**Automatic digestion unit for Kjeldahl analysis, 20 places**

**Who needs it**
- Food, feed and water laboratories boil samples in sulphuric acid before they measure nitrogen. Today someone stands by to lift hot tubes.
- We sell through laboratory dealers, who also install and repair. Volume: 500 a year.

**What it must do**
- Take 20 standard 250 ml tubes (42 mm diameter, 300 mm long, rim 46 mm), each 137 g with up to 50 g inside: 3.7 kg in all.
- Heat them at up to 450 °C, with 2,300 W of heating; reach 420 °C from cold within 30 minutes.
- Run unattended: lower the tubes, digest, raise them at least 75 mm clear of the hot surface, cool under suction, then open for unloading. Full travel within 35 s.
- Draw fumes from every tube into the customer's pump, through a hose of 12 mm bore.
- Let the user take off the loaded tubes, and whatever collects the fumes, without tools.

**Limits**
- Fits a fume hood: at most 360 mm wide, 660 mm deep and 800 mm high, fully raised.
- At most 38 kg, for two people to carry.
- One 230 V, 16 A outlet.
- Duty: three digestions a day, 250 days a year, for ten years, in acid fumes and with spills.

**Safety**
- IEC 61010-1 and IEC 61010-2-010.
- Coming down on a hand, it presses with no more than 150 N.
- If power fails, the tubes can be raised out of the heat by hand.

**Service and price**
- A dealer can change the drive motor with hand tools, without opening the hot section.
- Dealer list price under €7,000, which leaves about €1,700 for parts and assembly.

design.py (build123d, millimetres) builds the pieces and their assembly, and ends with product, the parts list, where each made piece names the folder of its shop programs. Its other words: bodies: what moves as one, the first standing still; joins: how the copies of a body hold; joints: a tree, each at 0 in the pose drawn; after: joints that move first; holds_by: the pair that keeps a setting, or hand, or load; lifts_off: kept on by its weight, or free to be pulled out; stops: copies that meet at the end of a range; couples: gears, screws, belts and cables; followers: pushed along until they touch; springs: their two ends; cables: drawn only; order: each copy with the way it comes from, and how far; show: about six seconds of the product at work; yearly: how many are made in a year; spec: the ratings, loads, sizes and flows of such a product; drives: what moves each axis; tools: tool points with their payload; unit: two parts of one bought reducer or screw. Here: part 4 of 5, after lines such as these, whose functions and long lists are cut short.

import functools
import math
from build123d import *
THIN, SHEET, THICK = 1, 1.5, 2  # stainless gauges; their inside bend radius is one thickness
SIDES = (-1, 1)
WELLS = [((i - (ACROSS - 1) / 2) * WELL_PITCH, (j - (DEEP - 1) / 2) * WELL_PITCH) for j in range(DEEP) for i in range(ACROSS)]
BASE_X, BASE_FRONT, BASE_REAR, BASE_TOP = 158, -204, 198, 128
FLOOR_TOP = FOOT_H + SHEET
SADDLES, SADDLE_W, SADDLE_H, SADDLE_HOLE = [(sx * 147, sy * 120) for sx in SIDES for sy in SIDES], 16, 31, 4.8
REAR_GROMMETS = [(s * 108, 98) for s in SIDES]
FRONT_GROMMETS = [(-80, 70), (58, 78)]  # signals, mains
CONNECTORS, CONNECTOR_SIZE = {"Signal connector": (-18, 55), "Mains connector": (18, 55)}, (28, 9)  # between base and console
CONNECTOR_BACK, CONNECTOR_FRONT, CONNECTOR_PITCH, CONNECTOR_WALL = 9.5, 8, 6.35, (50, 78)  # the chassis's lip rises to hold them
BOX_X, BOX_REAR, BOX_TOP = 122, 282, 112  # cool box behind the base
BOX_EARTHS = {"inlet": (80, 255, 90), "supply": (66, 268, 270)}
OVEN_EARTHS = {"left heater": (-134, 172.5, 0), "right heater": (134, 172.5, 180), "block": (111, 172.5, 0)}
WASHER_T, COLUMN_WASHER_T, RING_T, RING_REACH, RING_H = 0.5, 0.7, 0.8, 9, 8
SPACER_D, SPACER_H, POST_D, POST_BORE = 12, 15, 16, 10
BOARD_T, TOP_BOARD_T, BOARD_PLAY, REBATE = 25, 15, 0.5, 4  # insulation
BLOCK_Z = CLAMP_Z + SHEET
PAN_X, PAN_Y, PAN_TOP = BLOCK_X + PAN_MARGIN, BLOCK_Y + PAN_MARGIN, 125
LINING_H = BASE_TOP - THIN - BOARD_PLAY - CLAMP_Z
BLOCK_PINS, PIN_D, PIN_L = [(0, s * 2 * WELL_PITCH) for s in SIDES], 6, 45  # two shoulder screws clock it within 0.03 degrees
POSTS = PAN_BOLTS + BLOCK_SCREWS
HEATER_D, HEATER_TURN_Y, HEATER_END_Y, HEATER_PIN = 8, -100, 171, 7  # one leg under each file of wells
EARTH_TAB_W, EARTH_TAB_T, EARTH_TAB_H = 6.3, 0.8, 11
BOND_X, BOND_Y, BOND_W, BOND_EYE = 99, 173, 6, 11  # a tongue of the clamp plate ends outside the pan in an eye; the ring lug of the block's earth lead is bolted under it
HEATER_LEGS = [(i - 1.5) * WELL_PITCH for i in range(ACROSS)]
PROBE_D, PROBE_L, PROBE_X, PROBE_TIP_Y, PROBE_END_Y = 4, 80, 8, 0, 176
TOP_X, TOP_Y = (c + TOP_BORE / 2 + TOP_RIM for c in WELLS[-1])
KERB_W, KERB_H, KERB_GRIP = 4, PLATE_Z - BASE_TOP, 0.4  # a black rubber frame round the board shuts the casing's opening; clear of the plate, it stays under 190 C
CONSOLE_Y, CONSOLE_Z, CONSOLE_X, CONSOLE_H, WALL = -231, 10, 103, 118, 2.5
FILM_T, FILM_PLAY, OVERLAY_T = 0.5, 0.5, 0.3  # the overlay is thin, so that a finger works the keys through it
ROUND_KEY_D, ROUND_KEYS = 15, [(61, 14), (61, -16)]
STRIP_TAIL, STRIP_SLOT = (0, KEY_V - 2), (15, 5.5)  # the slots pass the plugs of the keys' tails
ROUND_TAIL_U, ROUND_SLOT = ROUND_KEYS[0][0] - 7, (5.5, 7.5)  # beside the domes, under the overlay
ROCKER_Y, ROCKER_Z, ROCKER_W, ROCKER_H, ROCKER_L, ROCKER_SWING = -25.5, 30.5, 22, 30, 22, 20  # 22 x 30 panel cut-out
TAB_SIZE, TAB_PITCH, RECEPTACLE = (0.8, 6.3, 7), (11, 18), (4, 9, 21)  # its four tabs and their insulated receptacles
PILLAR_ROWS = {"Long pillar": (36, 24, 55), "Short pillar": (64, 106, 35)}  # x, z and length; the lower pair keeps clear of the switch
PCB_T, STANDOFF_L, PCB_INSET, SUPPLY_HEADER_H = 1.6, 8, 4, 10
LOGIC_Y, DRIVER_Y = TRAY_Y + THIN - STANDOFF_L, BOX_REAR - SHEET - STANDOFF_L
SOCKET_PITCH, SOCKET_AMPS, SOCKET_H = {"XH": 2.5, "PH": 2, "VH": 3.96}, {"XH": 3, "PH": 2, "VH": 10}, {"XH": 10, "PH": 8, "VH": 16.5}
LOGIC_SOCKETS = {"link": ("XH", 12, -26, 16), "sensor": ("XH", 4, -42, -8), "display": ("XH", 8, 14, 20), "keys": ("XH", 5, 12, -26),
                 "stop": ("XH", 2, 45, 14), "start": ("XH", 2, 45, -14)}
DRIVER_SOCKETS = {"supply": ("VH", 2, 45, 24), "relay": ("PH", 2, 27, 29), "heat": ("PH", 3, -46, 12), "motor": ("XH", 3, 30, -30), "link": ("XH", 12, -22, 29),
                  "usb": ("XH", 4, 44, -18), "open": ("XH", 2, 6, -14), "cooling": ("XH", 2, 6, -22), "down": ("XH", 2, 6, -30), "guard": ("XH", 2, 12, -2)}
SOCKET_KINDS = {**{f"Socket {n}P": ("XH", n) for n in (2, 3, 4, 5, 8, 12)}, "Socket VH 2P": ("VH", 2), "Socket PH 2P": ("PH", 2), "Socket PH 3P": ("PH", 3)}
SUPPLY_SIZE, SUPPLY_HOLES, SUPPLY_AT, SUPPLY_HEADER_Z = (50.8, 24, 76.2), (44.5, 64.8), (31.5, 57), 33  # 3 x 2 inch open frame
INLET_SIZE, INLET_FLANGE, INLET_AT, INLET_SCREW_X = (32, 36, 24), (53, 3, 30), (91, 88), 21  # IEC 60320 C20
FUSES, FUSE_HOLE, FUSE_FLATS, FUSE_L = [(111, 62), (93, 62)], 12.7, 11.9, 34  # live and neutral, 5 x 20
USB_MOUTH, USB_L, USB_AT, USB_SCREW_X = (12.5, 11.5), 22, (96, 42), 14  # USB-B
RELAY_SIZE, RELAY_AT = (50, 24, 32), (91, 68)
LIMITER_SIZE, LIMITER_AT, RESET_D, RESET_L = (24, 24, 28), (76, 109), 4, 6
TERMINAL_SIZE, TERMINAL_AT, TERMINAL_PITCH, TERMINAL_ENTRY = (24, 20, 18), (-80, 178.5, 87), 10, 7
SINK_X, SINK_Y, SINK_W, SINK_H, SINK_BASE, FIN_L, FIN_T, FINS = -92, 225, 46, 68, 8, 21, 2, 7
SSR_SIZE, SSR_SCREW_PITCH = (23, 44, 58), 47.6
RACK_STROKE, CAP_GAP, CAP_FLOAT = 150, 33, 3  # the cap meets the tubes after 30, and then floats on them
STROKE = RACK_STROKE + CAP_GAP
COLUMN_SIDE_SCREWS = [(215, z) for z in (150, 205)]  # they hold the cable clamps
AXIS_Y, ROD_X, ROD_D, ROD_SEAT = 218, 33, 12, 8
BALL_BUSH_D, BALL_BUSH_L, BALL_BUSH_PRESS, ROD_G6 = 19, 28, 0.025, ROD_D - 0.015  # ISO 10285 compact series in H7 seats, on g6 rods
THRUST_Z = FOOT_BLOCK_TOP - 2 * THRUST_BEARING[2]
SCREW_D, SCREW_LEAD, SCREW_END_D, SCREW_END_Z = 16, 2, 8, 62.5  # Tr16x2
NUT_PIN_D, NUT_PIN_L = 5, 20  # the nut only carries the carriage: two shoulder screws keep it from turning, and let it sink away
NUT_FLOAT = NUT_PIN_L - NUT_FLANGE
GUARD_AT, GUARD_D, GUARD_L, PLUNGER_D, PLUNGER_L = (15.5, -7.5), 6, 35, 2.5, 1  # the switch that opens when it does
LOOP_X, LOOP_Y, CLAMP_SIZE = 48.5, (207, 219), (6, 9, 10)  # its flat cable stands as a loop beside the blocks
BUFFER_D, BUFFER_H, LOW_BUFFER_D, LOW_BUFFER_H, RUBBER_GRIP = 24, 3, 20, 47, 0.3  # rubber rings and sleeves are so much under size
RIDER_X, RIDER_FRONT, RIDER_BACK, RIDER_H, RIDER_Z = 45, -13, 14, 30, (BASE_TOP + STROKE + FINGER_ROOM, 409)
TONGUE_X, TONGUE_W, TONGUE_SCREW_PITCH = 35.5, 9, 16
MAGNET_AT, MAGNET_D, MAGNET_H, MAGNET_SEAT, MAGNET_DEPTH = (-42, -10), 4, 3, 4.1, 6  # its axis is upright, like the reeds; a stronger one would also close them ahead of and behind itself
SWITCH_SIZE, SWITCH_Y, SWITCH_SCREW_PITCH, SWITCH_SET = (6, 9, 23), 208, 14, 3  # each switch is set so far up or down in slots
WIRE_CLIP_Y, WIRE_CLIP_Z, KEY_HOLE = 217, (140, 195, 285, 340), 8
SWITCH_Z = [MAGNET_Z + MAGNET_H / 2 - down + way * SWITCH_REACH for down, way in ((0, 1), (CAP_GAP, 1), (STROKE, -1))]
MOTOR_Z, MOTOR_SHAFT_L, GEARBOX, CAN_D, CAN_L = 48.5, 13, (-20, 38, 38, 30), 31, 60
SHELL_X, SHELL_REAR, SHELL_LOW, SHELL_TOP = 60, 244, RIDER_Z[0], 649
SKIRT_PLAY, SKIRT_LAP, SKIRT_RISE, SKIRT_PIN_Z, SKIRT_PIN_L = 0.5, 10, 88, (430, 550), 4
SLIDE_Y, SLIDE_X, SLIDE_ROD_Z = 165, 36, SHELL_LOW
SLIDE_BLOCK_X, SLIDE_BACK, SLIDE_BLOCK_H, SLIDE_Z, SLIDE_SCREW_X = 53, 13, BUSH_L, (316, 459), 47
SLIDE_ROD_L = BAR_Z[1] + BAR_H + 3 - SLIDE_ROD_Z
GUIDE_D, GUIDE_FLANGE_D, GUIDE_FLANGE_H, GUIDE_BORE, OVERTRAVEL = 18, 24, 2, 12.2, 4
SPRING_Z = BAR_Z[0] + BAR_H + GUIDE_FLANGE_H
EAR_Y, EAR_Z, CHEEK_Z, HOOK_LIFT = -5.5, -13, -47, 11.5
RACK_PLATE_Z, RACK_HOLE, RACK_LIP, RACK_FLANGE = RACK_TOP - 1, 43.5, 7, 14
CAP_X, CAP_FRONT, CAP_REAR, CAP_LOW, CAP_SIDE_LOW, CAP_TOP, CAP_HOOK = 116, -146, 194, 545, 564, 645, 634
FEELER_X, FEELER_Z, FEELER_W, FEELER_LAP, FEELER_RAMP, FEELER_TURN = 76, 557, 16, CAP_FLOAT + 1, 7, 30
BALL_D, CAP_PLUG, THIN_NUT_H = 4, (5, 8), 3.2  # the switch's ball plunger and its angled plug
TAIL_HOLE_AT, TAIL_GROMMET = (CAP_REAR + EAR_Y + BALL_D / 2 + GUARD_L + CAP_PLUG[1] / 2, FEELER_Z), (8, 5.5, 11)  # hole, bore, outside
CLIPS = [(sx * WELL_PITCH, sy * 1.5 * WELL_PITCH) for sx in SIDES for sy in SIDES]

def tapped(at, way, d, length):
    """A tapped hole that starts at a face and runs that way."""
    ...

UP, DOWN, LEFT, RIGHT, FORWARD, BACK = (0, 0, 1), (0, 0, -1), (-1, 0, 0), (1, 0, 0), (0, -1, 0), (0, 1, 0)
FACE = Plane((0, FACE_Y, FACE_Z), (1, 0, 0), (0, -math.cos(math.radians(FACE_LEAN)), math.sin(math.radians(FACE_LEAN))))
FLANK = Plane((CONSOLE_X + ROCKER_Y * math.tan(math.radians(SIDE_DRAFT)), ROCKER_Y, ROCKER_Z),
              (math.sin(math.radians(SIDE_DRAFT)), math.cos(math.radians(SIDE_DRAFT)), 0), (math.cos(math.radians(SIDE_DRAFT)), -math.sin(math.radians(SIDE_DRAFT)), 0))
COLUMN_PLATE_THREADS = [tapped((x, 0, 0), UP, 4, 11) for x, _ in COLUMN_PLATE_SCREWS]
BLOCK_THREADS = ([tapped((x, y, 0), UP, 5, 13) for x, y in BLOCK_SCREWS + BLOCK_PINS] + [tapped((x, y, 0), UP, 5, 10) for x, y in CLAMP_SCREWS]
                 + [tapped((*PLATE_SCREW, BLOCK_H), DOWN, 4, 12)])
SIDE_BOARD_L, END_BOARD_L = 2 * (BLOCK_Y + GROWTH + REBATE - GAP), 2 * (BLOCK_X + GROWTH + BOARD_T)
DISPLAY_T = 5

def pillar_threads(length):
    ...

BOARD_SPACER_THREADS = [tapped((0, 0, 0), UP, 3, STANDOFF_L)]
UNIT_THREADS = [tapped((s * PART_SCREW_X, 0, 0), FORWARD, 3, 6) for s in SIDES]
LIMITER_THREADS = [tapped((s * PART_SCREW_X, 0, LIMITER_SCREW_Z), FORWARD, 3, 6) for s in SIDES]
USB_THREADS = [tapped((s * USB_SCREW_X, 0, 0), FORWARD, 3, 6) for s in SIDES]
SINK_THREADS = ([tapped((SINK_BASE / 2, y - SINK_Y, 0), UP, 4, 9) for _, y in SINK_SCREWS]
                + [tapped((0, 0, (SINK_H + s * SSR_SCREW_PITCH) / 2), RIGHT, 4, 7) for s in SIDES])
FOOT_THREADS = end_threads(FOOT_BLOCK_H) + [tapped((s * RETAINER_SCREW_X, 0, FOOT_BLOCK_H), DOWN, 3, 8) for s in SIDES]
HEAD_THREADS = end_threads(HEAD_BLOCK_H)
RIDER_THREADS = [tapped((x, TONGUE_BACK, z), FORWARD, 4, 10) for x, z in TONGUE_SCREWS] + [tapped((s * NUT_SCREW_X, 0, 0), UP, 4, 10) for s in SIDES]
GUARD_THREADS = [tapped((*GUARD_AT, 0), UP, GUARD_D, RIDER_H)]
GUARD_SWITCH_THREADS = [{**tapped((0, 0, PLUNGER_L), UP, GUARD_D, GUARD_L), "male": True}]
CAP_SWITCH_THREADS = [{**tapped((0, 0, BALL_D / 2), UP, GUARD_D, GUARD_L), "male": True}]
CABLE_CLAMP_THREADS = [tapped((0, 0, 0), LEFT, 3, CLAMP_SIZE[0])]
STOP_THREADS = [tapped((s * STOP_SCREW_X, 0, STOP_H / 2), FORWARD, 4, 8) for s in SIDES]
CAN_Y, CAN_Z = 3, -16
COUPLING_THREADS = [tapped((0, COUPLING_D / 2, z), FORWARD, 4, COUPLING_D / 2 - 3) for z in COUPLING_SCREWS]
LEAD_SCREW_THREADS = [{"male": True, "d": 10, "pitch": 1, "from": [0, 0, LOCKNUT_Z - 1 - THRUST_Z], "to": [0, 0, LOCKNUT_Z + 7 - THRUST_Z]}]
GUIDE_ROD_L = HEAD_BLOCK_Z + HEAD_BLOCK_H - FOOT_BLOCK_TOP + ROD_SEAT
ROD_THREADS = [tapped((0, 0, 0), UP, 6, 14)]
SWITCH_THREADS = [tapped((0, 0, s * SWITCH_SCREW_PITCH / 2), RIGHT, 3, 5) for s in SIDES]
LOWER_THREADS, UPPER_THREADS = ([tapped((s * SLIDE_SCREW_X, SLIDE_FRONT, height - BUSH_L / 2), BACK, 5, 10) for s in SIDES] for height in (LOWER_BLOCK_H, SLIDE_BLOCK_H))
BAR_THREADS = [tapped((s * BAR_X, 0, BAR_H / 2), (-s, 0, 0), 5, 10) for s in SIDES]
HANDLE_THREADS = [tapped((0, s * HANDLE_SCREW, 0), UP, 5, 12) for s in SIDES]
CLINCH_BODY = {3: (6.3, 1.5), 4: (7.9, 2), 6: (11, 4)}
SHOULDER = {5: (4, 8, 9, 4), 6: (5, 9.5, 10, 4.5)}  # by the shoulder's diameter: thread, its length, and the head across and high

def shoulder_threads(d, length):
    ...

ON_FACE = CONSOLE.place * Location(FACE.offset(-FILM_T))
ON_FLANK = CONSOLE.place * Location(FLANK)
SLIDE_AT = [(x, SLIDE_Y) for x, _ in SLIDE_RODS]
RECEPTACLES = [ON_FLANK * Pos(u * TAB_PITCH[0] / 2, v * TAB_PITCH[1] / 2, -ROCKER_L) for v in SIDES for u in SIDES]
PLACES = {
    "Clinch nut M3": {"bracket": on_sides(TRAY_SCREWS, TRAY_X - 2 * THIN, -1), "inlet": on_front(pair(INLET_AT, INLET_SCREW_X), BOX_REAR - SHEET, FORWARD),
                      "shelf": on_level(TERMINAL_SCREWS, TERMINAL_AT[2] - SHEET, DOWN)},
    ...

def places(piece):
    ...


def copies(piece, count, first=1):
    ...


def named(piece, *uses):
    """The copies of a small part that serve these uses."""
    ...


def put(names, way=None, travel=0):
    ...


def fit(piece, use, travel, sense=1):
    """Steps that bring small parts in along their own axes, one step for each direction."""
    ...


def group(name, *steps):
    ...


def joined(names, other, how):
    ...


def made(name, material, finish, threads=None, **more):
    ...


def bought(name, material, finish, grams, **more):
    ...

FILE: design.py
def cable(d, finish, *corners, body="frame"):
    """A fixed cable through these corners, each rounded to a little over three diameters."""
    points, radius = [Vector(c) for c in corners], 3 * d + 0.2
    ways = [(b - a).normalized() for a, b in zip(points, points[1:])]
    through = [(points[0], ways[0])]
    for corner, before, after in zip(points[1:], ways, ways[1:]):
        reach = max(radius * math.tan(math.radians(before.get_angle(after)) / 2), 2)
        through += [(corner - before * reach, before), (corner + after * reach, after)]
    through.append((points[-1], ways[-1]))
    kept = [t for k, t in enumerate(through) if k in (0, len(through) - 1) or min((t[0] - through[k - 1][0]).length, (t[0] - points[-1]).length) > 1]
    return {"d": d, "finish": finish, "through": [[body, [round(v, 2) for v in p], [round(v, 3) for v in way]] for p, way in kept]}


def plug(use, out=0):
    """The point where a cable leaves a board's plug, or so far in front of it."""
    spot, series = next((PLACES[piece][use][0], series) for piece, (series, _) in SOCKET_KINDS.items() if use in PLACES[piece])
    return (spot * Pos(0, 0, SOCKET_H[series] + out)).position


def tail(u, v, use):
    """The flat tail of a key, through its slot to the logic board."""
    start = (ON_FACE * Pos(u, v, -FILM_T)).position
    return cable(0.4, "grey plastic", start, start + Vector(0, 14, 0), plug(use, 14), plug(use))


MAINS, LEAD, SIGNAL, WIRE, LINK, FLAT, CAPILLARY = 2.8, 2.2, 3, 1.1, 5, 0.3, 1.5  # cable diameters; mains cores are 1.5 mm2 for 16 A, in silicone for 180 C, and nickel in glass braid at the elements
BROWN, BLUE, EARTH, GREY, BRAID = "brown plastic", "blue plastic", "green plastic", "grey plastic", "white plastic"
RELAY_TOP, LIMITER_LOW = RELAY_AT[1] + RELAY_SIZE[2] / 2, LIMITER_AT[1] - LIMITER_SIZE[2] / 2
NEUTRAL_Y, LIVE_Y = (TERMINAL_AT[1] + s * TERMINAL_PITCH / 2 for s in SIDES)
SSR_TOP = FLOOR_TOP + (SINK_H + SSR_SIZE[2]) / 2
SUPPLY_Y, (SUPPLY_OUT_Z, SUPPLY_IN_Z) = DRIVER_Y - PCB_T - SUPPLY_HEADER_H, (SUPPLY_AT[1] + s * SUPPLY_HEADER_Z for s in SIDES)
INLET_Y, FUSE_Y, LEAD_Y, LEAD_Z = BOX_REAR - INLET_SIZE[1], BOX_REAR - FUSE_L, HEATER_END_Y + 4, BLOCK_Z + HEATER_D / 2
LUGS = {use: (spot * Pos(RING_REACH, 0, RING_H)).position for use, spot in zip([*BOX_EARTHS, *OVEN_EARTHS], places("Earth lug"))}
BOND_LUG = (places("Block lug")[0] * Pos(RING_REACH, 0, RING_H)).position
SOCKET_Y, PLUG_Y = BASE_FRONT + THIN + CONNECTOR_BACK, BASE_FRONT + THIN - CONNECTOR_FRONT
(SIGNAL_X, CONNECTOR_Z), (MAINS_X, _) = CONNECTORS.values()
LINK_X, SENSOR_X, POLE_X = SIGNAL_X - 6, SIGNAL_X + 7, [MAINS_X + (1.5 - k) * CONNECTOR_PITCH for k in range(4)]
GUARD_TOP = Vector(GUARD_AT[0], AXIS_Y + GUARD_AT[1], RIDER_Z[0] + PLUNGER_L + GUARD_L)
LANES = [(REAR_GROMMETS[1][0] + 4.5 * math.cos(k * math.pi / 3), REAR_GROMMETS[1][1] + 4.5 * math.sin(k * math.pi / 3)) for k in range(6)]


def to_connector(k, lane, finish, *start):
    """A mains core from the box, along the right side of the base, to the connector in its front."""
    (x, z), gap, rear, nose = LANES[lane], PAN_X + 4 + 3.2 * k, 176 + 3.2 * k, -171 - 3.2 * k
    return cable(MAINS, finish, *start, (x, rear, z), (gap, rear, z), (gap, rear, 36), (gap, nose, 36), (POLE_X[k], nose, 36), (POLE_X[k], nose, CONNECTOR_Z), (POLE_X[k], SOCKET_Y, CONNECTOR_Z))


def to_rocker(k, finish):
    """A core of the console's pigtail: down from the plug in a drip loop, up to the tray's grommet, and to its receptacle on the rocker switch."""
    upper, far = SIDES[k // 2], -SIDES[k % 2]
    hx, hz = FRONT_GROMMETS[1][0] + 2.5 * upper, FRONT_GROMMETS[1][1] + 2.5 * far
    end = (RECEPTACLES[k] * Pos(0, 0, -RECEPTACLE[2])).position
    drop_y, rise_y, low, y = PLUG_Y - 9, -216.5 + 2.5 * far, CONNECTOR_Z - 19 - 3.5 * k, end.Y - 3.5 * (upper < 0)
    return cable(MAINS, finish, (POLE_X[k], PLUG_Y, CONNECTOR_Z), (POLE_X[k], drop_y, CONNECTOR_Z), (POLE_X[k], drop_y, low), (hx, rise_y, low), (hx, rise_y, hz),
                 (hx, y, hz), (45.5, y, end.Z), end)


def to_fuse(k, finish):
    (x, z), tab = FUSES[k], (INLET_AT[0] - 6.5 * SIDES[k], INLET_AT[1] - 4)
    return cable(MAINS, finish, (tab[0], INLET_Y, tab[1]), (tab[0], INLET_Y - 9, tab[1]), (x - 3, INLET_Y - 9, z), (x - 3, FUSE_Y, z))


def from_fuse(k, lane):
    (x, z), y = FUSES[k], INLET_Y - 16
    return (x + 3, FUSE_Y, z), (x + 3, y, z), (LANES[lane][0], y, LANES[lane][1])


def from_relay(lane, y):
    return (LANES[lane][0], y, RELAY_TOP), (LANES[lane][0], y, LANES[lane][1])


def reed_lead(k, use, side):
    """One of a reed switch's two wires, down the column's wall under the clips."""
    z, lane, end = SWITCH_Z[k], WIRE_CLIP_Y + 3.4 - 1.2 * k, plug(use) + (0.6 * side, 0, 0)
    return cable(WIRE, GREY, (end.X, SWITCH_Y + SWITCH_SIZE[1] / 2, z), (end.X, lane, z), (end.X, lane, end.Z), end)


def heat_lead(side):
    start = plug("driver heat") + (side * SOCKET_PITCH["PH"], 0, 0)
    return cable(WIRE, GREY, start, start + (0, -8.5, 0), (start.X, start.Y - 8.5, 30), (start.X, SINK_Y + SSR_SIZE[1] / 2, 30))


def to_terminal(finish, end, pole_y, stack, reach, *corners):
    """A wire through these corners that turns into the terminal block's left or right end from so far off; two in one entry are stacked."""
    x, z = TERMINAL_AT[0] + end * TERMINAL_SIZE[0] / 2, TERMINAL_AT[2] + TERMINAL_ENTRY + stack * MAINS / 2
    return cable(MAINS, finish, *corners, (x + end * reach, pole_y, z), (x, pole_y, z))


def far_heater_lead(leg, z, rise_x):
    """The corners of a lead of the right element, under the left one."""
    return (leg, LEAD_Y, LEAD_Z - 2), (leg, LEAD_Y, z), (rise_x, LEAD_Y, z)


def oven_earth(use, x, y, z):
    lug = LUGS[use]
    return cable(MAINS, EARTH, lug, (lug.X, y, z), (x, y, z))


def guard_lead():
    """The guard switch's flat cable: fixed up to the column's upper clamp, then a standing loop, then taped to the lower carriage block."""
    (moving, fixed), end, top = LOOP_Y, plug("driver guard"), RIDER_Z[0] + RIDER_H + 1
    switch = GUARD_TOP
    below = cable(FLAT, GREY, end, (end.X, 245, end.Z), (33, 242, end.Z), (LOOP_X, fixed, end.Z), (LOOP_X, fixed, COLUMN_SIDE_SCREWS[1][1] + CLAMP_SIZE[2] / 2))
    above = cable(FLAT, GREY, (LOOP_X, moving, top + 5), (LOOP_X, moving, top), (switch.X + 9, moving, top), (switch.X + 9, moving, switch.Z + 3), switch + (0, 0, 3), switch, body="carriage")
    return {**below, "through": below["through"] + above["through"]}


def cap_tail(s):
    """A flat tail of the guard's cable: over the lower block's tongue, up the shell's rear corner, and out to a cap switch."""
    (y, z), top, behind, x = TAIL_HOLE_AT, RIDER_Z[0] + RIDER_H + 1, SHELL_REAR - 5, SHELL_X - 5
    return cable(FLAT, GREY, GUARD_TOP, GUARD_TOP + (0, 0, 3), GUARD_TOP + (0, 19, 3), (GUARD_TOP.X, y, top), (s * TONGUE_X, y, top), (s * TONGUE_X, behind, top), (s * (x - 8), behind, top),
                 (s * x, y, top), (s * x, y, z), (s * (FEELER_X - CAP_PLUG[0] / 2), y, z), body="carriage")


def capillary():
    """The cut-out's capillary, 440 long: three spare turns let its case lie beside the block until the block is in."""
    r, turns, rear, pitch = 18, 3.25, PROBE_END_Y + 6, 2
    (x, z), top = (PROBE_X + r, LIMITER_AT[1] - r), BLOCK_Z + PROBE_D / 2
    stem = cable(CAPILLARY, "copper", (PROBE_X, PROBE_END_Y, top), (PROBE_X, rear, top), (PROBE_X, rear, z))
    angles = [k * math.pi / 2 for k in range(1, round(4 * turns) + 1)]
    coil = [["frame", [round(x - r * math.cos(a), 2), round(rear - pitch * a / math.tau, 2), round(z + r * math.sin(a), 2)], [round(math.sin(a)), 0, round(math.cos(a))]] for a in angles]
    return {**stem, "through": stem["through"] + coil + [["frame", [LIMITER_AT[0] - LIMITER_SIZE[0] / 2, rear - pitch * turns, LIMITER_AT[1]], list(RIGHT)]]}


STEEL, ALUMINIUM, POLISHED, BLACK = "stainless steel 304", "aluminium 6061-T6", "stainless steel", "#1c1b1d paint"
LEAD_SET = "self-locking lead screw set Tr16x2: rolled stainless screw with machined ends, bronze flange nut, with PTFE grease"
GEARMOTOR = "DC motor 24 V 1.4 A 25 W with worm gear 15:1, 192 rpm, 0.85 N m, 8 mm shaft"  # its three-start worm can be turned from the shaft
MAINS_SWITCH = "rocker switch 22 x 30, double pole, 250 V 16 A, lit green"
BOARD = "microporous insulation board 1000 C in glass cloth"
FACE_WAY, FLANK_WAY = tuple(FACE.z_dir), tuple(FLANK.z_dir)
TUBES, SAMPLES, HEADS, SLEEVES = (copies(piece, len(WELLS)) for piece in ("Tube", "Sample", "Fume head", "Head sleeve"))
LOGIC_PLUGS, DRIVER_PLUGS = ([name for piece in PLACES if piece.startswith("Socket") for name in named(piece, *(f"{board} {use}" for use in table))]
                             for board, table in (("logic", LOGIC_SOCKETS), ("driver", DRIVER_SOCKETS)))
UNHOOK = [[0, 0, HOOK_LIFT], [0, -60, 0]]

product = {
    "name": "Automatic Kjeldahl digestion unit, 20 places",
    "yearly": 500,
    "pieces": {
        **{name: spec for piece in ("Chassis", "Rear panel", "Drive cover", "Hatch cover", "Pan", "Clamp plate", "Console bracket", "Console tray", "Well plate", "Column",
                                    "Back strip", "Bearing retainer", "Motor bracket", "Carriage shell", "Skirt", "Cap hanger", "Rack hanger", "Rack side", "Rack top", "Rack guide plate",
                                    "Rack front", "Rack rear", "Rack hook bar", "Cap frame", "Cap valance", "Cap hook bar", "Tray rail", "Spring", "Slide cover", "Terminal bracket")
           for name, spec in made(piece, STEEL, POLISHED).items()},
        **made("Casing", STEEL, BLACK),
        **made("Casing lug", STEEL, BLACK),
        **made("Pan spacer", "stainless steel 303", POLISHED),
        **made("Lock spacer", "stainless steel 303", POLISHED),
        **made("Heating block", ALUMINIUM, "dark grey aluminium", BLOCK_THREADS),
        **made("Column plate", ALUMINIUM, "aluminium", COLUMN_PLATE_THREADS),
        **made("Foot block", ALUMINIUM, "aluminium", FOOT_THREADS),
        **made("Head block", ALUMINIUM, "aluminium", HEAD_THREADS),
        **made("Carriage block", ALUMINIUM, "aluminium", RIDER_THREADS + GUARD_THREADS),
        **made("Rack stop", ALUMINIUM, "aluminium", STOP_THREADS),
        **made("Guide bar", ALUMINIUM, "aluminium", BAR_THREADS),
        **made("Upper slide block", ALUMINIUM, "aluminium", UPPER_THREADS),
        **made("Lower slide block", ALUMINIUM, "aluminium", LOWER_THREADS),
        **made("Heat sink", "aluminium 6063-T6", "aluminium", SINK_THREADS),
        **made("Spring guide", ALUMINIUM, "aluminium"),
        **made("Console shell", "PC-ABS V0", "#d2d2ce plastic"),
        **made("Overlay", "PET", "#dfe0e2 plastic", flexible=True),
        **made("Display window", "PET", "clear"),
        **made("Logic board", "FR4", "green"),
        **made("Driver board", "FR4", "green"),
        "Foot": bought("rubber foot 24 x 13 with M4 stud", "rubber", "black rubber", 8, threads=[{**tapped((0, 0, 0), UP, 4, 6), "male": True}]),

        "Grommet": bought("silicone grommet for a 20 mm hole", "silicone", "black rubber", 1.5),
        "Cover seal": bought("FKM edge seal, U-profile 5.8 x 2.6 for 1 mm sheet, cut and mitred", "rubber FKM", "black rubber", 7),
        "Kerb": bought(f"FKM frame gasket {2 * (TOP_X + KERB_W):.0f} x {2 * (TOP_Y + KERB_W):.0f}, {KERB_W + KERB_GRIP} x {KERB_H:.0f}", "rubber FKM", "black rubber", 35),
        "Mains connector": bought("snap-in panel connector with keyed plug, 4 poles, 250 V 16 A", "PA6 V0", "white plastic", 8),
        "Signal connector": bought("snap-in panel connector with keyed plug, 16 poles, gold contacts, 3 A", "PA6 V0", "black plastic", 6),
        "Receptacle": bought("insulated push-on receptacle 6.3 x 0.8, 1.5 mm2, 16 A", "PA6 V0", "red plastic", 1),
        "Cable clamp": bought("flat-cable clamp 6 x 9 x 10, tapped M3", "PA6 V0", "white plastic", 0.6, threads=CABLE_CLAMP_THREADS),
        "Cable saddle": bought("push-in cable saddle 16 x 31 for a 4.8 mm hole", "PA6 V0", "white plastic", 1.5),
        "Wire clip": bought("self-adhesive wire clip 15 x 10", "PA6 V0", "white plastic", 0.2),
        "Floor insulation": bought(f"{BOARD}, {2 * (PAN_X - 2 * THIN):.0f} x {2 * (PAN_Y - 2 * THIN):.0f} x {BOARD_T}", "ceramic", "#e4dfd2 ceramic", 540),
        "Side insulation": bought(f"{BOARD}, {SIDE_BOARD_L:.0f} x {LINING_H:.0f} x {BOARD_T}", "ceramic", "#e4dfd2 ceramic", 119),
        "Front insulation": bought(f"{BOARD}, {END_BOARD_L:.0f} x {LINING_H:.0f} x {BOARD_T}", "ceramic", "#e4dfd2 ceramic", 115),
        "Rear insulation": bought(f"{BOARD}, {END_BOARD_L:.0f} x {LINING_H:.0f} x {BOARD_T}, notched", "ceramic", "#e4dfd2 ceramic", 113),
        "Top insulation": bought(f"calcium silicate insulation board 1000 C, sealed on faces, edges and bores, {2 * TOP_X:.0f} x {2 * TOP_Y:.0f} x {TOP_BOARD_T}", "ceramic", "#242424 ceramic", 440),
        "Block post": bought(f"steatite spacer {POST_D} x {POST_BORE} x {BOARD_T}", "ceramic", "white ceramic", 8),
        "Heater": bought("tubular heating element 8 mm, hairpin with two welded leads and an earth lead, 230 V 1150 W", STEEL, POLISHED, 140),
        "Temperature probe": bought("Pt100 temperature sensor, bulb 4 x 84 on a mineral-insulated stem, 600 C, four wires", STEEL, POLISHED, 8),
        "Limiter bulb": bought("bulb 4 x 84 of the 480 C thermal cut-out", STEEL, POLISHED, 7),
        "Limiter": bought("capillary thermal cut-out 480 C, 250 V 16 A, manual reset, capillary 440", "ceramic", "grey ceramic", 45, threads=LIMITER_THREADS),
        "Terminal block": bought("ceramic terminal block, 2 poles, 450 V 24 A", "ceramic", "white ceramic", 28),
        "Safety relay": bought("power relay, 2 poles, 250 V 25 A, coil 24 V 1.7 W", "PBT-GF30 V0", "black plastic", 70, threads=UNIT_THREADS),
        "Solid state relay": bought("solid state relay 240 V 25 A, input 3 to 32 V", "PBT-GF30 V0", "black plastic", 90),
        "Power supply": bought("open-frame power supply 3 x 2 inch, 230 V to 24 V, 65 W, with its own fuse", "FR4", "green plastic", 110),
        "Mains inlet": bought("mains inlet IEC 60320 C20 250 V 16 A with filter, flange holes at 42", "PA6 V0", "black plastic", 70),
        "Fuse holder": bought("snap-in panel fuse holder 5 x 20, 250 V 16 A, with fuse T 12.5 A", "PBT-GF30 V0", "black plastic", 7),
        "USB socket": bought("panel socket USB-B with two M3 bushes at 28", "PVC", "black plastic", 12, threads=USB_THREADS),
        "Mains switch": bought(MAINS_SWITCH, "PA6 V0", "black plastic", 12),
        "Rocker": bought(MAINS_SWITCH, "PC V0", "#12a526 plastic", 3),
        "Display": bought("colour TFT display module 4 inch, SPI, 5 V 0.8 W", "glass", "#b4aea6 plastic", 55),
        "Key strip": bought("self-adhesive membrane keypad, 4 dome keys", "PET", "#8896a8 plastic", 2),
        "Round key": bought("self-adhesive membrane key, 15 mm dome", "PET", "white plastic", 0.5),
        **{name: bought(f"hexagon spacer M4 x {length}, male and female", "brass C360", "nickel", round(length / 3), threads=pillar_threads(length))
           for name, (*_, length) in PILLAR_ROWS.items()},
        **{name: bought(f"connector JST {series}, {n} poles, {SOCKET_AMPS[series]} A, header with keyed plug", "PA6 V0", "white plastic", {"XH": 0.2, "PH": 0.1, "VH": 0.7}[series] * n)
           for name, (series, n) in SOCKET_KINDS.items()},
        "Thrust bearing outer": {"bought": "BEARING 6000"},
        "Thrust bearing inner": {"bought": "BEARING 6000"},
        "Head bearing outer": {"bought": "BEARING 608"},
        "Head bearing inner": {"bought": "BEARING 608"},
        "Lead screw": bought(LEAD_SET, STEEL, POLISHED, 500, threads=LEAD_SCREW_THREADS),
        "Lead nut": bought(LEAD_SET, "phosphor bronze", "bronze", 78),
        "Locknut": {"bought": "ISO4035 M10x1"},
        "Thin nut M6": {"bought": "ISO4035 M6", "finish": POLISHED},
        "Coupling": bought("beam coupling 19 x 22 for set screws, bores 8 and 8, 2 N m", ALUMINIUM, "aluminium", 14, threads=COUPLING_THREADS),
        "Gearmotor": bought(GEARMOTOR, "zinc", "zinc steel", 380),
        "Gearmotor shaft": bought(GEARMOTOR, "steel C45", "steel", 15),
        "Guide rod": bought(f"hardened and ground stainless shaft {ROD_D} g6 x {GUIDE_ROD_L}, one end tapped M6", "stainless steel 420", POLISHED, 321, threads=ROD_THREADS),
        "Slide rod": bought(f"hardened and ground stainless shaft {ROD_D} f7 x {SLIDE_ROD_L}, with two grooves for E-clips", "stainless steel 420", POLISHED, 160),
        "Bush": bought("wrapped dry bush 12 x 14 x 15, PTFE-lined bronze, ISO 3547", "phosphor bronze", "bronze", 4.5),
        "Ball bush": bought(f"linear ball bearing {ROD_D} x {BALL_BUSH_D} x {BALL_BUSH_L}, ISO 10285, stainless, greased, wiper seals at both ends, 600 N", "stainless steel 420", POLISHED, 15),
        "Buffer": bought(f"rubber buffer ring 11.7 x {BUFFER_D} x {BUFFER_H}", "rubber NBR", "black rubber", 1.3),
        "Low buffer": bought(f"rubber buffer sleeve 11.7 x {LOW_BUFFER_D} x {LOW_BUFFER_H}", "rubber NBR", "black rubber", 13),
        "Guard switch": bought(f"sealed plunger switch M{GUARD_D} x {GUARD_L}, 24 V 20 mA, closed while pressed, with flat cable", STEEL, POLISHED, 6, threads=GUARD_SWITCH_THREADS),
        "Cap switch": bought(f"sealed ball-plunger switch M{GUARD_D} x {GUARD_L}, 24 V 20 mA, closed while pressed, 2 N, with keyed plug", STEEL, POLISHED, 7, threads=CAP_SWITCH_THREADS),
        "Tail grommet": bought(f"silicone grommet for an {TAIL_GROMMET[0]} mm hole", "silicone", "black rubber", 0.3),
        **{name: bought(f"shoulder screw {d} x {length}, M{SHOULDER[d][0]}", STEEL, POLISHED, grams, threads=shoulder_threads(d, length))
           for name, d, length, grams in (("Nut pin", NUT_PIN_D, NUT_PIN_L, 5.5), ("Block pin", PIN_D, PIN_L, 14))},
        "Reed switch": bought("sealed reed sensor 23 x 9 x 6, pull-in 2 mT, 24 V 0.5 A", "PA6-GF30", "black plastic", 4, threads=SWITCH_THREADS),
        "Magnet": {"bought": f"MAGNET {MAGNET_D}x{MAGNET_H}"},
        "Handle": bought("bridge handle 120 x 28 x 46, phenolic, M5 brass bushes at 106", "bakelite", "#1e1b1c plastic", 85, threads=HANDLE_THREADS),
        "Tube": bought("borosilicate digestion tube 42 x 300, 250 ml", "glass", "clear", 137),
        "Sample": bought("sample in sulphuric acid with copper catalyst", "water", "#0fb4c0 plastic", 50, prop=True),
        "Collector": bought("borosilicate fume collector 30 x 270 with ten branches", "glass", "clear", 117),
        "Fume head": bought("borosilicate fume head 53 mm with seating cone and drip tip, stem 8", "glass", "clear", 17),
        "Outlet header": bought("borosilicate header 16 mm, two inlets and a 12 mm hose barb", "glass", "clear", 33),
        "Head sleeve": bought("FKM sleeve 7.7 x 11 x 16", "rubber FKM", "black rubber", 1.3),
        "Outlet sleeve": bought("FKM sleeve 11.7 x 15 x 16", "rubber FKM", "black rubber", 1.9),
        "Collector clip": bought("stainless spring clip for 30 mm tube", "stainless spring steel 301", POLISHED, 9, flexible=True),
        "Header clip": bought("stainless spring clip for 16 mm tube", "stainless spring steel 301", POLISHED, 7, flexible=True),
        "Hose clip": bought("stainless spring clip for 16 mm hose", "stainless spring steel 301", POLISHED, 5, flexible=True),
        # clinch parts of hardened stainless, as stainless sheet needs
        **{f"Clinch nut M{d}": {"bought": f"CLINCH M{d}", "finish": POLISHED} for d in CLINCH_BODY},
        "Standoff": {"bought": "STANDOFF M3x8", "finish": POLISHED},
        "Short standoff": {"bought": "STANDOFF M3x4", "finish": POLISHED},
        "Washer M3": {"bought": "ISO7089 M3", "finish": POLISHED},
        "E-clip": {"bought": "DIN6799 9", "finish": POLISHED},
        "Earth stud": {"bought": "STUD M4x15", "finish": POLISHED},
        "Plate stud": {"bought": "STUD M4x25", "finish": POLISHED},
        "Board spacer": bought(f"hexagon spacer M3 x {STANDOFF_L}, tapped through", "brass C360", "nickel", 1.3, threads=BOARD_SPACER_THREADS),
        **{f"Nut M{d}": {"bought": f"ISO4032 M{d}", "finish": POLISHED} for d in (4, 5)},
        **{f"Lock washer M{d}": bought(f"serrated lock washer DIN 6798 A for M{d}", STEEL, POLISHED, grams) for d, grams in ((4, 0.15), (6, 0.35))},
        "Earth lug": bought("ring terminal for M4, 1.5 mm2, angled", "copper", "tin", 0.8),
        "Block lug": bought("ring terminal for M4, 1.5 mm2, angled, nickel-plated steel for 340 C", "steel DC01", "nickel", 0.8),
        "Wave washer": {"bought": "DIN137 M5", "finish": POLISHED},
        "Disc spring": bought("disc spring 10 x 5.2 x 0.5 for 600 C", "nickel alloy 718", POLISHED, 0.2),  # drawn flat
        "Insert": {"bought": "INSERT M4x6"},
        **{name: {"bought": "ISO7380 " + name.split()[-1], "finish": POLISHED} for name in PLACES if name.startswith("Screw")},
        **{name: {"bought": "ISO4762 " + name.split()[-1], "finish": POLISHED} for name in PLACES if name.startswith("Cap screw")},
        "Set screw": {"bought": "ISO4026 M4x6", "finish": POLISHED},
        "Rivet": {"bought": "RIVET 3x2", "finish": POLISHED},
    },
    "bodies": {
        "frame": ["Chassis-1"],
        "screw": ["Lead screw-1", "Lock spacer-1", "Locknut-1", "Coupling-1", "Gearmotor shaft-1", *copies("Thrust bearing inner", 2), "Head bearing inner-1",
                  *named("Set screw", "coupling 1", "coupling 2")],
        "nut": ["Lead nut-1"],
        "carriage": ["Carriage shell-1", "Cap hanger-1", *copies("Carriage block", 2), "Guard switch-1", "Magnet-1", *named("Ball bush", "rider 1", "rider 2"), *named("Nut pin", "nut"),
                     *named("Screw M4x10", "shell"), *copies("Guide bar", 2), *copies("Slide rod", 2), *copies("Spring guide", 2), *copies("Spring", 2), *copies("E-clip", 4),
                     *named("Screw M5x10", "bar"), *named("Clinch nut M4", "cheek", "lid"), *named("Screw M4x6", "cheek", "hose", "lid"), "Hose clip-1", "Slide cover-1",
                     *named("Cap switch", "cap"), *named("Thin nut M6", "guard", "cap front", "cap rear"), *named("Tail grommet", "cheek"),
                     *[name for piece in ("Short standoff", "Washer M3", "Screw M3x4") for name in named(piece, "skirt")]],
        "skirt": ["Skirt-1"],
        "cap": ["Cap frame-1", "Cap valance-1", "Cap hook bar-1", *copies("Tray rail", 2), "Handle-3", *named("Screw M5x10", "cap handle"), *copies("Collector clip", 4), *copies("Header clip", 2),
                *named("Screw M4x8", "clip"), *named("Nut M4", "clip"), *copies("Collector", 2), *SLEEVES, *HEADS, *copies("Outlet sleeve", 2), "Outlet header-1"],
        "rack": ["Rack hanger-1", "Lower slide block-1", "Upper slide block-1", *named("Bush", "slide 1", "slide 2"), *named("Screw M5x12", "hanger"), *named("Screw M5x10", "rack handle"),
                 *copies("Rack side", 2), "Rack top-1", "Rack guide plate-1", "Rack front-1", "Rack rear-1", "Rack hook bar-1", *copies("Handle", 2), *named("Rivet", "rack"), *TUBES, *SAMPLES],
        "rocker": ["Rocker-1"],
    },
    "joins": [
        *joined(named("Clinch nut M4", "chassis") + named("Clinch nut M3", "inlet") + named("Earth stud", "earth"), "Chassis-1", "press"),
        *joined(copies("Cable saddle", len(SADDLES)) + copies("Fuse holder", len(FUSES)) + [f"{name}-1" for name in CONNECTORS], "Chassis-1", "snap"),
        ["Cover seal-1", "Drive cover-1", "glue"],
        ["Kerb-1", "Casing-1", "glue"],
        *joined(copies("Receptacle", len(RECEPTACLES)), "Mains switch-1", "press"),
        *joined(named("Casing lug", "casing"), "Casing-1", "weld"),  # spot welds, before the coat
        *joined(copies("Wire clip", len(WIRE_CLIP_Z)), "Column-1", "glue"),
        *joined(named("Clinch nut M4", "panel"), "Rear panel-1", "press"),
        ["Terminal bracket-1", "Rear panel-1", "weld"],  # spot welds
        *joined(named("Clinch nut M3", "shelf"), "Terminal bracket-1", "press"),
        *joined(named("Clinch nut M4", "casing"), "Casing-1", "press"),
        *joined(named("Clinch nut M4", "motor"), "Motor bracket-1", "press"),
        *joined(named("Clinch nut M3", "bracket"), "Console bracket-1", "press"),
        *joined(named("Clinch nut M6", "column") + named("Clinch nut M4", "column") + named("Short standoff", "column"), "Column-1", "press"),
        *joined(named("Clinch nut M4", "cheek") + named("Short standoff", "skirt"), "Carriage shell-1", "press"),
        *joined(named("Clinch nut M4", "lid"), "Slide cover-1", "press"),
        *joined(named("Tail grommet", "cheek"), "Carriage shell-1", "snap"),
        *joined(named("Standoff", "logic"), "Console tray-1", "press"),
        *joined(named("Plate stud", "plate"), "Well plate-1", "press"),
        *joined(named("Insert", "shell"), "Console shell-1", "press"),  # knurled, and melted in hot
        *[join for use, wall in (("panel", "Rear panel-1"), ("tray", "Console tray-1")) for join in joined(named("Grommet", use), wall, "snap")],
        *joined(["Overlay-1", "Display window-1", "Display-1", "Key strip-1", *copies("Round key", 2)], "Console shell-1", "glue"),  # adhesive film
        ["Mains switch-1", "Console shell-1", "snap"],
        *joined(LOGIC_PLUGS, "Logic board-1", "solder"),
        *joined(DRIVER_PLUGS, "Driver board-1", "solder"),
        ["Head bearing inner-1", "Lead screw-1", "press"],
        *[[f"{buffer}-{k}", f"Guide rod-{k}", "press"] for buffer in ("Buffer", "Low buffer") for k in (1, 2)],
        *[[clip, f"Slide rod-{k % 2 + 1}", "snap"] for k, clip in enumerate(copies("E-clip", 4))],
        *[join for k in (1, 2) for join in joined(named("Ball bush", f"rider {k}"), f"Carriage block-{k}", "press")],
        *joined(named("Bush", "slide 1"), "Lower slide block-1", "press"),
        *joined(named("Bush", "slide 2"), "Upper slide block-1", "press"),
        ["Magnet-1", "Carriage block-2", "glue"],
        ["Cap hanger-1", "Carriage shell-1", "weld"],  # TIG
        *[[piece, side, "weld"] for piece in ("Rack top-1", "Rack rear-1") for side in copies("Rack side", 2)],  # spot welds
        *joined([*copies("Rack side", 2), "Rack rear-1"], "Rack hook bar-1", "weld"),  # TIG
        *joined([*copies("Tray rail", 2), "Cap hook bar-1"], "Cap frame-1", "weld"),  # TIG
        ["Cap valance-1", "Cap frame-1", "weld"],  # spot welds
        ["Rack hook bar-1", "Rack hanger-1", "rests"],  # it hangs in two notches, and the rack's lower edges lean on the hanger
        *joined(TUBES, "Rack top-1", "rests"),  # by their rims; at the end of the stroke they stand in the wells
        *[[sample, tube, "rests"] for sample, tube in zip(SAMPLES, TUBES)],
        *[[clip, f"Collector-{1 + (x > 0)}", "clamp"] for clip, (x, _) in zip(copies("Collector clip", 4), CLIPS)],
        *joined(copies("Header clip", 2), "Outlet header-1", "clamp"),
        *[[sleeve, f"Collector-{1 + (x > 0)}", "press"] for sleeve, (x, _) in zip(SLEEVES, WELLS)],
        *[[head, sleeve, "press"] for head, sleeve in zip(HEADS, SLEEVES)],
        *[[f"Outlet sleeve-{k}", glass, "press"] for k in (1, 2) for glass in (f"Collector-{k}", "Outlet header-1")],
    ],
    "joints": [
        {"name": "lift", "type": "slide", "on": "frame", "moves": "nut", "at": [0, AXIS_Y, RIDER_Z[0]], "axis": UP, "range": [-STROKE, 0],
         "holds_by": ["Lead nut-1", "Lead screw-1"]},  # nothing clamps: a lead angle of 2.4 degrees locks itself
        {"name": "nut float", "type": "slide", "on": "nut", "moves": "carriage", "at": [0, AXIS_Y, RIDER_Z[0]], "axis": UP, "range": [0, NUT_FLOAT], "after": {"lift": -2 * CAP_GAP}},
        {"name": "skirt", "type": "slide", "on": "carriage", "moves": "skirt", "at": [0, SHELL_REAR, SKIRT_PIN_Z[0]], "axis": UP, "range": [0, SKIRT_RISE]},
        {"name": "screw", "type": "hinge", "on": "frame", "moves": "screw", "at": [0, AXIS_Y, THRUST_Z], "axis": UP},
        {"name": "cap gap", "type": "slide", "on": "carriage", "moves": "rack", "at": [0, SLIDE_Y, SLIDE_Z[1]], "axis": UP, "range": [-OVERTRAVEL, CAP_GAP]},
        {"name": "cap float", "type": "slide", "on": "carriage", "moves": "cap", "at": [0, CAP_REAR, CAP_HOOK], "axis": UP, "range": [0, HOOK_LIFT], "lifts_off": True},
        {"name": "mains", "type": "hinge", "on": "frame", "moves": "rocker", "at": (ON_FLANK * Pos(0, 0, -2)).position, "axis": FLANK.x_dir, "range": [0, ROCKER_SWING],
         "holds_by": ["Rocker-1", "Mains switch-1"]},
    ],
    "stops": [
        {"joint": "nut float", "at": 0, "between": ["Carriage block-1", "Lead nut-1"]},
        {"joint": "nut float", "at": NUT_FLOAT, "between": ["Nut pin-1", "Lead nut-1"]},
        {"joint": "skirt", "at": 0, "between": ["Skirt-1", "Short standoff-2"]},
        {"joint": "skirt", "at": SKIRT_RISE, "between": ["Skirt-1", "Short standoff-1"]},
        {"joint": "cap gap", "at": CAP_GAP, "between": ["Upper slide block-1", "Guide bar-2"]},
        {"joint": "cap gap", "at": -OVERTRAVEL, "between": ["Upper slide block-1", "Spring guide-1"]},
        {"joint": "cap float", "at": 0, "between": ["Cap hook bar-1", "Cap hanger-1"]},
    ],
    "couples": [{"follows": "screw", "drive": "lift", "ratio": -360 / SCREW_LEAD, "between": ["Lead screw-1", "Lead nut-1"], "unit": True}],
    # The springs hold the rack up against the cap, until the lug of its slide meets the stop on the column.
    # By their weight, the carriage lies on the nut, the cap on the tubes and the skirt on the drive cover.
    "followers": [{"joint": "nut float", "between": ["Carriage block-1", "Lead nut-1"], "toward": -1},
                  {"joint": "cap gap", "between": ["Lower slide block-1", "Rack stop-1"], "toward": 1}, {"joint": "cap float", "between": ["Fume head-1", "Tube-1"], "toward": -1},
                  {"joint": "skirt", "between": ["Skirt-1", "Cover seal-1"], "toward": -1}],
    "springs": [{"copy": f"Spring-{k + 1}", "from": ["carriage", [x, y, SPRING_Z]], "to": ["rack", [x, y, SLIDE_Z[1]]]} for k, (x, y) in enumerate(SLIDE_AT)],
    # At the top the nut carries 340 N: 137 of weight, 151 from the springs against the stop, and 52 of friction in both guides.
    # 0.85 N m on the greased Tr16x2, with a friction of 0.15, gives 560 N; run dry, at 0.25, the screw still asks only 0.78 N m.
    # The bridge limits the current to 2 A both ways, so that the screw always backs out of a stall.
    # A tube that is blocked, or a thing between cap and tubes, lifts the cap with 40 N at most; within 8 mm a cap switch stops the lift. It sinks only with the cap in its notches.
    "drives": [{"joint": "lift", "by": ["Gearmotor-1", "Gearmotor shaft-1"], "rated": 560, "peak": 800, "speed": 6.4, "brake": False}],
    "tools": [{"on": "Rack top-1", "at": [0, 0, RACK_PLATE_Z], "payload_kg": 3.7}],
    # Rails. 230 V, 10.2 A: inlet with filter, a fuse in each core, double-pole rocker, then the supply and the safety relay.
    #   Heaters, 2 x 5 A: safety relay, thermal cut-out, solid state relay, ceramic terminal block.
    #   24 V, 2.7 A from the supply: driver board with a 3 A fuse; on it the motor bridge (1.4 A rated, 2 A limit), the relay's coil and the solid state relay's input.
    #     The plugs cannot be swapped: supply JST VH with 2 poles, motor XH with 3, relay coil PH with 2, solid state relay PH with 3; the switches have XH with 2.
    #   5 V, 0.4 A from the driver board's converter: over the link to the logic board, display and keys; 3.3 V there for the processor and the Pt100.
    # Inputs. Three reed switches, the guard line and the USB socket: driver board. Pt100 and keys: logic board.
    #   The guard line runs through the guard switch and both cap switches in series, by the flat cable and its two tails.
    #   The open and down reeds and the guard line also block the bridge's input for their direction, without the processor.
    # The stop key clears a latch that only the start key sets. Its line SAFE opens the safety relay and takes the 24 V from the bridge. The screw locks itself, so there is no brake.
    # Earth. Inlet, supply, each element and the block have a lead and a stud of their own; those at the oven are nickel in glass braid.
    # The console's pigtails are threaded through its grommets before their contacts are clicked into the plugs; they reach the two connectors with the console held 70 off.
    # Each hangs in a drip loop below its plug and its grommet.
    "cables": [
        to_fuse(0, BROWN),
        to_fuse(1, BLUE),
        to_connector(0, 2, BLUE, *from_fuse(1, 2)),
        to_connector(1, 1, BROWN, *from_fuse(0, 1)),
        to_connector(2, 5, BLUE, *from_relay(5, 211)),
        to_connector(3, 0, BROWN, *from_relay(0, 218)),
        *[to_rocker(k, finish) for k, finish in enumerate((BLUE, BROWN, BLUE, BROWN))],
        cable(MAINS, BROWN, *from_relay(3, 218), (LANES[3][0], 186, LANES[3][1]), (LIMITER_AT[0] + LIMITER_SIZE[0] / 2, 186, LANES[3][1])),
        cable(MAINS, BROWN, (LIMITER_AT[0], 181, LIMITER_LOW), (LIMITER_AT[0], 181, 41), (-112, 181, 41), (-112, 181, 96), (-112, 213, 96), (-112, 213, SSR_TOP)),
        to_terminal(BROWN, -1, LIVE_Y, 0, 13, (-105, 237, SSR_TOP), (-105, 237, 94)),
        to_terminal(BLUE, -1, NEUTRAL_Y, 1, 18, *from_relay(4, 211), (LANES[4][0], 190, LANES[4][1]), (LANES[4][0], 190, 36), (56, 186, 36), (-80, 186, 36), (-110, NEUTRAL_Y, 36)),
        to_terminal(BRAID, -1, NEUTRAL_Y, -1, 14, (HEATER_LEGS[0] - 2, LEAD_Y, LEAD_Z), (-106, NEUTRAL_Y, LEAD_Z)),
        to_terminal(BRAID, 1, LIVE_Y, 1, 40, (HEATER_LEGS[1], LEAD_Y, LEAD_Z + 2)),
        to_terminal(BRAID, 1, LIVE_Y, -1, 18, *far_heater_lead(HEATER_LEGS[2], 49, -46)),
        to_terminal(BRAID, 1, NEUTRAL_Y, 0, 14, *far_heater_lead(HEATER_LEGS[3], 43, -54)),
        *[cable(LEAD, finish, (x, 210, RELAY_TOP), (x, 210, 104), (x, y, 104), (end, y, 104), (end, y, SUPPLY_IN_Z), (end, SUPPLY_Y, SUPPLY_IN_Z))
          for finish, x, y, end in ((BROWN, 80, 253.5, SUPPLY_AT[0] + 4), (BLUE, 74, 250.5, SUPPLY_AT[0] - 4))],
        cable(MAINS, EARTH, (LUGS["inlet"].X, LUGS["inlet"].Y, INLET_AT[1] - INLET_SIZE[2] / 2), LUGS["inlet"]),
        cable(LEAD, EARTH, LUGS["supply"], (LUGS["supply"].X, DRIVER_Y - SUPPLY_SIZE[1] / 2, SUPPLY_AT[1]), (SUPPLY_AT[0] + SUPPLY_SIZE[0] / 2, DRIVER_Y - SUPPLY_SIZE[1] / 2, SUPPLY_AT[1])),
        oven_earth("left heater", HEATER_LEGS[1] - EARTH_TAB_W / 2, HEATER_END_Y - 2, LEAD_Z + 8),
        oven_earth("right heater", HEATER_LEGS[3] + EARTH_TAB_W / 2, HEATER_END_Y - 2, LEAD_Z + 8),
        cable(MAINS, EARTH, BOND_LUG, (BOND_LUG.X, BOND_Y, 36), (OVEN_EARTHS["block"][0] - 6, BOND_Y + 9, 36), (LUGS["block"].X, LUGS["block"].Y, 36), LUGS["block"]),
        cable(SIGNAL, GREY, (SUPPLY_AT[0], SUPPLY_Y, SUPPLY_OUT_Z), (SUPPLY_AT[0], SUPPLY_Y - 10, SUPPLY_OUT_Z), (7, SUPPLY_Y - 10, SUPPLY_OUT_Z), plug("driver supply", 10) + (19, 0, 0),
              plug("driver supply", 10), plug("driver supply")),
        cable(SIGNAL, GREY, plug("driver relay"), plug("driver relay", 12), plug("driver relay", 12) + (0, 0, 19), (68, plug("driver relay", 12).Y, 108), (68, 218, 108), (68, 218, RELAY_TOP)),
        *[heat_lead(s) for s in SIDES],
        cable(3.5, "black rubber", (GEARBOX[1] + CAN_L, AXIS_Y + CAN_Y, 33), (110, AXIS_Y + CAN_Y, 33), (110, 244, 33), plug("driver motor", 16.5), plug("driver motor")),
        cable(SIGNAL, "black rubber", (USB_AT[0], BOX_REAR - SHEET - USB_L, USB_AT[1]), (USB_AT[0], plug("driver usb", 15).Y, USB_AT[1]), plug("driver usb", 15), plug("driver usb")),
        *[reed_lead(k, f"driver {use}", s) for k, use in enumerate(("open", "cooling", "down")) for s in SIDES],
        cable(LINK, GREY, plug("driver link"), plug("driver link", 12), (-108, 214, 101.5), (-108, 182, 101.5), (-150, 182, 101.5), (-150, 182, 40), (-150, -176, 40), (-60, -176, 40),
              (LINK_X, -176, CONNECTOR_Z), (LINK_X, SOCKET_Y, CONNECTOR_Z)),
        cable(LINK, GREY, (LINK_X, PLUG_Y, CONNECTOR_Z), (LINK_X, -227, CONNECTOR_Z), (LINK_X, -227, 22), (-80, -213.5, 22), (-80, -213.5, 73), (-80, plug("logic link", 16).Y, 73),
              plug("logic link", 16), plug("logic link")),
        cable(SIGNAL, BRAID, (-PROBE_X, PROBE_END_Y, BLOCK_Z + PROBE_D / 2), (-PROBE_X, 186, BLOCK_Z + PROBE_D / 2), (-142, 186, 55), (-142, 186, 34), (-142, -170, 34), (-50, -170, 34),
              (SENSOR_X, -170, CONNECTOR_Z), (SENSOR_X, SOCKET_Y, CONNECTOR_Z)),
        cable(SIGNAL, BRAID, (SENSOR_X, PLUG_Y, CONNECTOR_Z), (SENSOR_X, -221, CONNECTOR_Z), (SENSOR_X, -221, 33), (-80, -219, 33), (-80, -219, 66), (-80, plug("logic sensor", 10).Y, 66),
              plug("logic sensor", 10), plug("logic sensor")),
        capillary(),
        cable(0.4, "grey plastic", (ON_FACE * Pos(0, 0, FILM_T - WALL - DISPLAY_T)).position, plug("logic display", 12), plug("logic display")),
        tail(*STRIP_TAIL, "logic keys"),
        tail(ROUND_TAIL_U, ROUND_KEYS[0][1], "logic stop"),
        tail(ROUND_TAIL_U, ROUND_KEYS[1][1], "logic start"),
        guard_lead(),
        *[cap_tail(s) for s in SIDES],
    ],
    "order": [
        put("Chassis-1"),
        *fit("Clinch nut M4", "chassis", 4), *fit("Clinch nut M3", "inlet", 4), *fit("Earth stud", "earth", 17, -1),
        put(copies("Cable saddle", len(SADDLES)), UP, 8), put([f"{name}-1" for name in CONNECTORS], FORWARD, 12),
        *fit("Lock washer M4", "earth", 16), *fit("Earth lug", "box", 16), *fit("Nut M4", "box", 16),
        group("driver board", put("Driver board-1"), put(DRIVER_PLUGS, FORWARD, 12), fit("Board spacer", "driver", 6), fit("Screw M3x5", "driver", 8)),
        put("@driver board", UP, 100), *fit("Screw M3x5", "driver wall", 8),
        group("supply", put("Power supply-1"), fit("Board spacer", "supply", 6), fit("Screw M3x5", "supply", 8)),
        put("@supply", UP, 100), *fit("Screw M3x5", "supply wall", 8),
        put("Mains inlet-1", BACK, 40), *fit("Screw M3x6", "inlet", 8), put(copies("Fuse holder", len(FUSES)), BACK, 40),
        put("USB socket-1", FORWARD, 20), *fit("Screw M3x6", "usb", 8),
        group("heat switch", put("Heat sink-1"), put("Solid state relay-1", LEFT, 10), fit("Screw M4x8", "relay", 25)),
        put("@heat switch", UP, 100), *fit("Screw M4x8", "sink", 10),
        group("lower rider", put("Carriage block-1"), fit("Ball bush", "rider 1", 34), put("Lead nut-1", DOWN, 28), fit("Nut pin", "nut", 32),
              put("Guard switch-1", UP, 32), fit("Thin nut M6", "guard", 8)),
        group("upper rider", put("Carriage block-2"), fit("Ball bush", "rider 2", 34), put("Magnet-1", DOWN, 8)),
        # The locknut and the set screws go in with thread-locking compound. The screw is turned into its nut, which the order shows as a straight move
        group("spindle", put("Foot block-1"),
              *[put([f"Thrust bearing outer-{k}", f"Thrust bearing inner-{k}"], UP, 20) for k in (1, 2)],
              put("Bearing retainer-1", UP, 5), fit("Screw M3x6", "retainer", 8), put("Lead screw-1", UP, 45), put("Lock spacer-1", DOWN, 26), put("Locknut-1", DOWN, 20),
              put("Coupling-1", DOWN, 14), fit("Set screw", "coupling 2", 8), put(copies("Guide rod", 2), UP, 12), fit("Cap screw M6x25", "rod", 28), fit("Low buffer", "low", 365),
              put("@lower rider", UP, 180), put("@upper rider", UP, 70), fit("Buffer", "high", 26),
              put(["Head bearing outer-1", "Head bearing inner-1"], UP, 26)),  # pressed on by its inner ring, with the screw's lower end on the press table
        group("motor", put("Motor bracket-1"), fit("Clinch nut M4", "motor", 4), put(["Gearmotor-1", "Gearmotor shaft-1"], DOWN, 16), fit("Cap screw M4x35", "motor", 38)),
        group("lift", put("Column-1"), fit("Clinch nut M6", "column", 6), fit("Clinch nut M4", "column", 4), fit("Short standoff", "column", 6, -1), fit("Screw M4x6", "column", 8),
              put("Rack stop-1", FORWARD, 5), fit("Screw M4x8", "stop", 10), put(copies("Cable clamp", 2), LEFT, 20),
              put(copies("Reed switch", 3) + copies("Wire clip", len(WIRE_CLIP_Z)), RIGHT, 20), fit("Screw M3x6", "switch", 8), put("@spindle", DOWN, 420), fit("Screw M4x8", "foot", 10),
              put("Head block-1", UP, 26), fit("Screw M4x8", "head", 10), put("@motor", DOWN, 30), fit("Screw M4x6", "motor bracket", 8),
              fit("Set screw", "coupling 1", 8), put("Back strip-1", BACK, 12), fit("Screw M4x8", "strip", 10)),
        group("shelf", put("Terminal bracket-1"), fit("Clinch nut M3", "shelf", 4)),

        group("rear panel", put("Rear panel-1"), fit("Clinch nut M4", "panel", 4), put("@shelf", FORWARD, 30), fit("Grommet", "panel", 6),
              put("Safety relay-1", BACK, 10), fit("Screw M3x6", "relay", 8), put("@lift", BACK, 40), put("Column plate-1", FORWARD, 30),
              fit("Lock washer M6", "column", 4), fit("Screw M6x16", "column", 18)),
        put("@rear panel", UP, 120), *fit("Screw M4x6", "panel", 8), *fit("Screw M4x10", "column plate", 12),
        put(copies("Foot", 4), DOWN, 10), put("Hatch cover-1", DOWN, 14), *fit("Screw M4x6", "hatch", 8),
        put(copies("Pan spacer", len(POSTS)), UP, 20), put("Pan-1", FORWARD, 10), *fit("Screw M5x25", "pan", 28), *fit("Nut M5", "pan", 100),
        put("Floor insulation-1", UP, 100), put(copies("Block post", len(POSTS)), UP, 100),
        group("block", put("Heating block-1"), put([*copies("Heater", 2), "Temperature probe-1", "Limiter bulb-1"], DOWN, 12), put("Clamp plate-1", DOWN, 5),
              fit("Disc spring", "clamp", 4), fit("Screw M5x10", "clamp", 12),
              fit("Screw M4x8", "bond", 10), fit("Lock washer M4", "bond", 8), fit("Block lug", "bond", 8), fit("Nut M4", "bond", 8)),
        {"put": ["@block"], "path": [[0, 0, 14], [0, -10, 0], [0, 0, 80]]}, *fit("Block pin", "oven", 58), *fit("Wave washer", "oven", 4), *fit("Cap screw M5x55", "oven", 58),
        *fit("Earth lug", "oven", 115), *fit("Nut M4", "oven", 115),
        # The cut-out's case has come with the block, on its capillary. Its two leads are pushed on, and it follows through the pan's right slot
        {"put": ["Limiter-1"], "path": [[0, -RESET_L - 0.5, 0], [16, 0, 0], [0, -9, 0], [0, 0, 50]]}, *fit("Screw M3x6", "limiter", 8),
        put("Terminal block-1", UP, 50), *fit("Screw M3x6", "terminal", 45),  # the elements come with their leads, which are now clamped in it from above
        put(["Front insulation-1", "Rear insulation-1"], UP, 80), put(copies("Side insulation", 2), UP, 80),
        group("casing", put("Casing-1"), fit("Casing lug", "casing", 4), fit("Clinch nut M4", "casing", 4)),
        put("@casing", UP, 120), *fit("Screw M4x6", "casing", 8),
        group("console bracket", put("Console bracket-1"), fit("Clinch nut M3", "bracket", 4)),
        put("@console bracket", FORWARD, 10), *fit("Screw M4x6", "bracket", 8),
        put("Top insulation-1", UP, 20), put("Kerb-1", UP, 8),
        group("well plate", put("Well plate-1"), fit("Plate stud", "plate", 27, -1)),
        put("@well plate", UP, 28), *fit("Screw M4x25", "plate", 27),
        group("drive cover", put("Drive cover-1"), put("Cover seal-1", FORWARD, 50)),
        put("@drive cover", BACK, 90), *fit("Screw M4x6", "cover", 8),
        group("logic board", put("Logic board-1"), put(LOGIC_PLUGS, FORWARD, 12)),
        group("tray", put("Console tray-1"), fit("Standoff", "logic", 10, -1), fit("Grommet", "tray", 6), put("@logic board", FORWARD, 10), fit("Screw M3x6", "logic", 8)),
        group("console", put("Console shell-1"), fit("Insert", "shell", 70), put("Display-1", BACK, 70), *[fit(name, "shell", 70) for name in PILLAR_ROWS],
              put(["Display window-1", "Key strip-1", *copies("Round key", 2)], FACE_WAY, 5), put("Overlay-1", FACE_WAY, 5),
              put(["Mains switch-1", "Rocker-1"], FLANK_WAY, 34), {"put": copies("Receptacle", len(RECEPTACLES)), "path": [list(FLANK.z_dir * -9), [0, 40, 0]]},
              put("@tray", BACK, 26), fit("Screw M4x8", "pillar", 10)),
        put("@console", FORWARD, 26), *fit("Screw M3x6", "tray", 8),
        group("carriage", put("Carriage shell-1"), fit("Clinch nut M4", "cheek", 4), fit("Short standoff", "skirt", 6, -1), put("Cap hanger-1", UP, 140),
              fit("Cap switch", "cap", 12), fit("Thin nut M6", "cap rear", 40), fit("Thin nut M6", "cap front", 8), fit("Tail grommet", "cheek", 6),
              fit("Screw M4x6", "cheek", 8), put("Hose clip-1", LEFT, 5), fit("Screw M4x6", "hose", 40),
              {"put": ["Skirt-1"], "path": [[0, -8, 0], [0, 0, -230]]}, fit("Washer M3", "skirt", 4), fit("Screw M3x4", "skirt", 6)),
        put("@carriage", BACK, 100), *fit("Screw M4x10", "shell", 12),  # as it is offered up, the two tails are drawn out through its grommets, and plugged into the cap switches
        group("lower slide", put("Lower slide block-1"), fit("Bush", "slide 1", 24)),
        group("upper slide", put("Upper slide block-1"), fit("Bush", "slide 2", 24)),
        # With the springs free, their guides already stand 35 on the rods; the lower bar pushes them up, and is clipped
        group("slide", put("Guide bar-2"), put(copies("Slide rod", 2), DOWN, 16), put(named("E-clip", "high"), FORWARD, 20), put("@upper slide", DOWN, 145),
              put(copies("Spring", 2), DOWN, 130), put(copies("Spring guide", 2), DOWN, 125), put("Guide bar-1", DOWN, 65), put(named("E-clip", "low"), FORWARD, 20),
              put("@lower slide", DOWN, 20), put("Rack hanger-1", FORWARD, 10), fit("Screw M5x12", "hanger", 14)),
        put("@slide", FORWARD, 60), *fit("Screw M5x10", "bar", 12),  # these and the screws under the column are tightened with a gauge rack standing in the corner wells
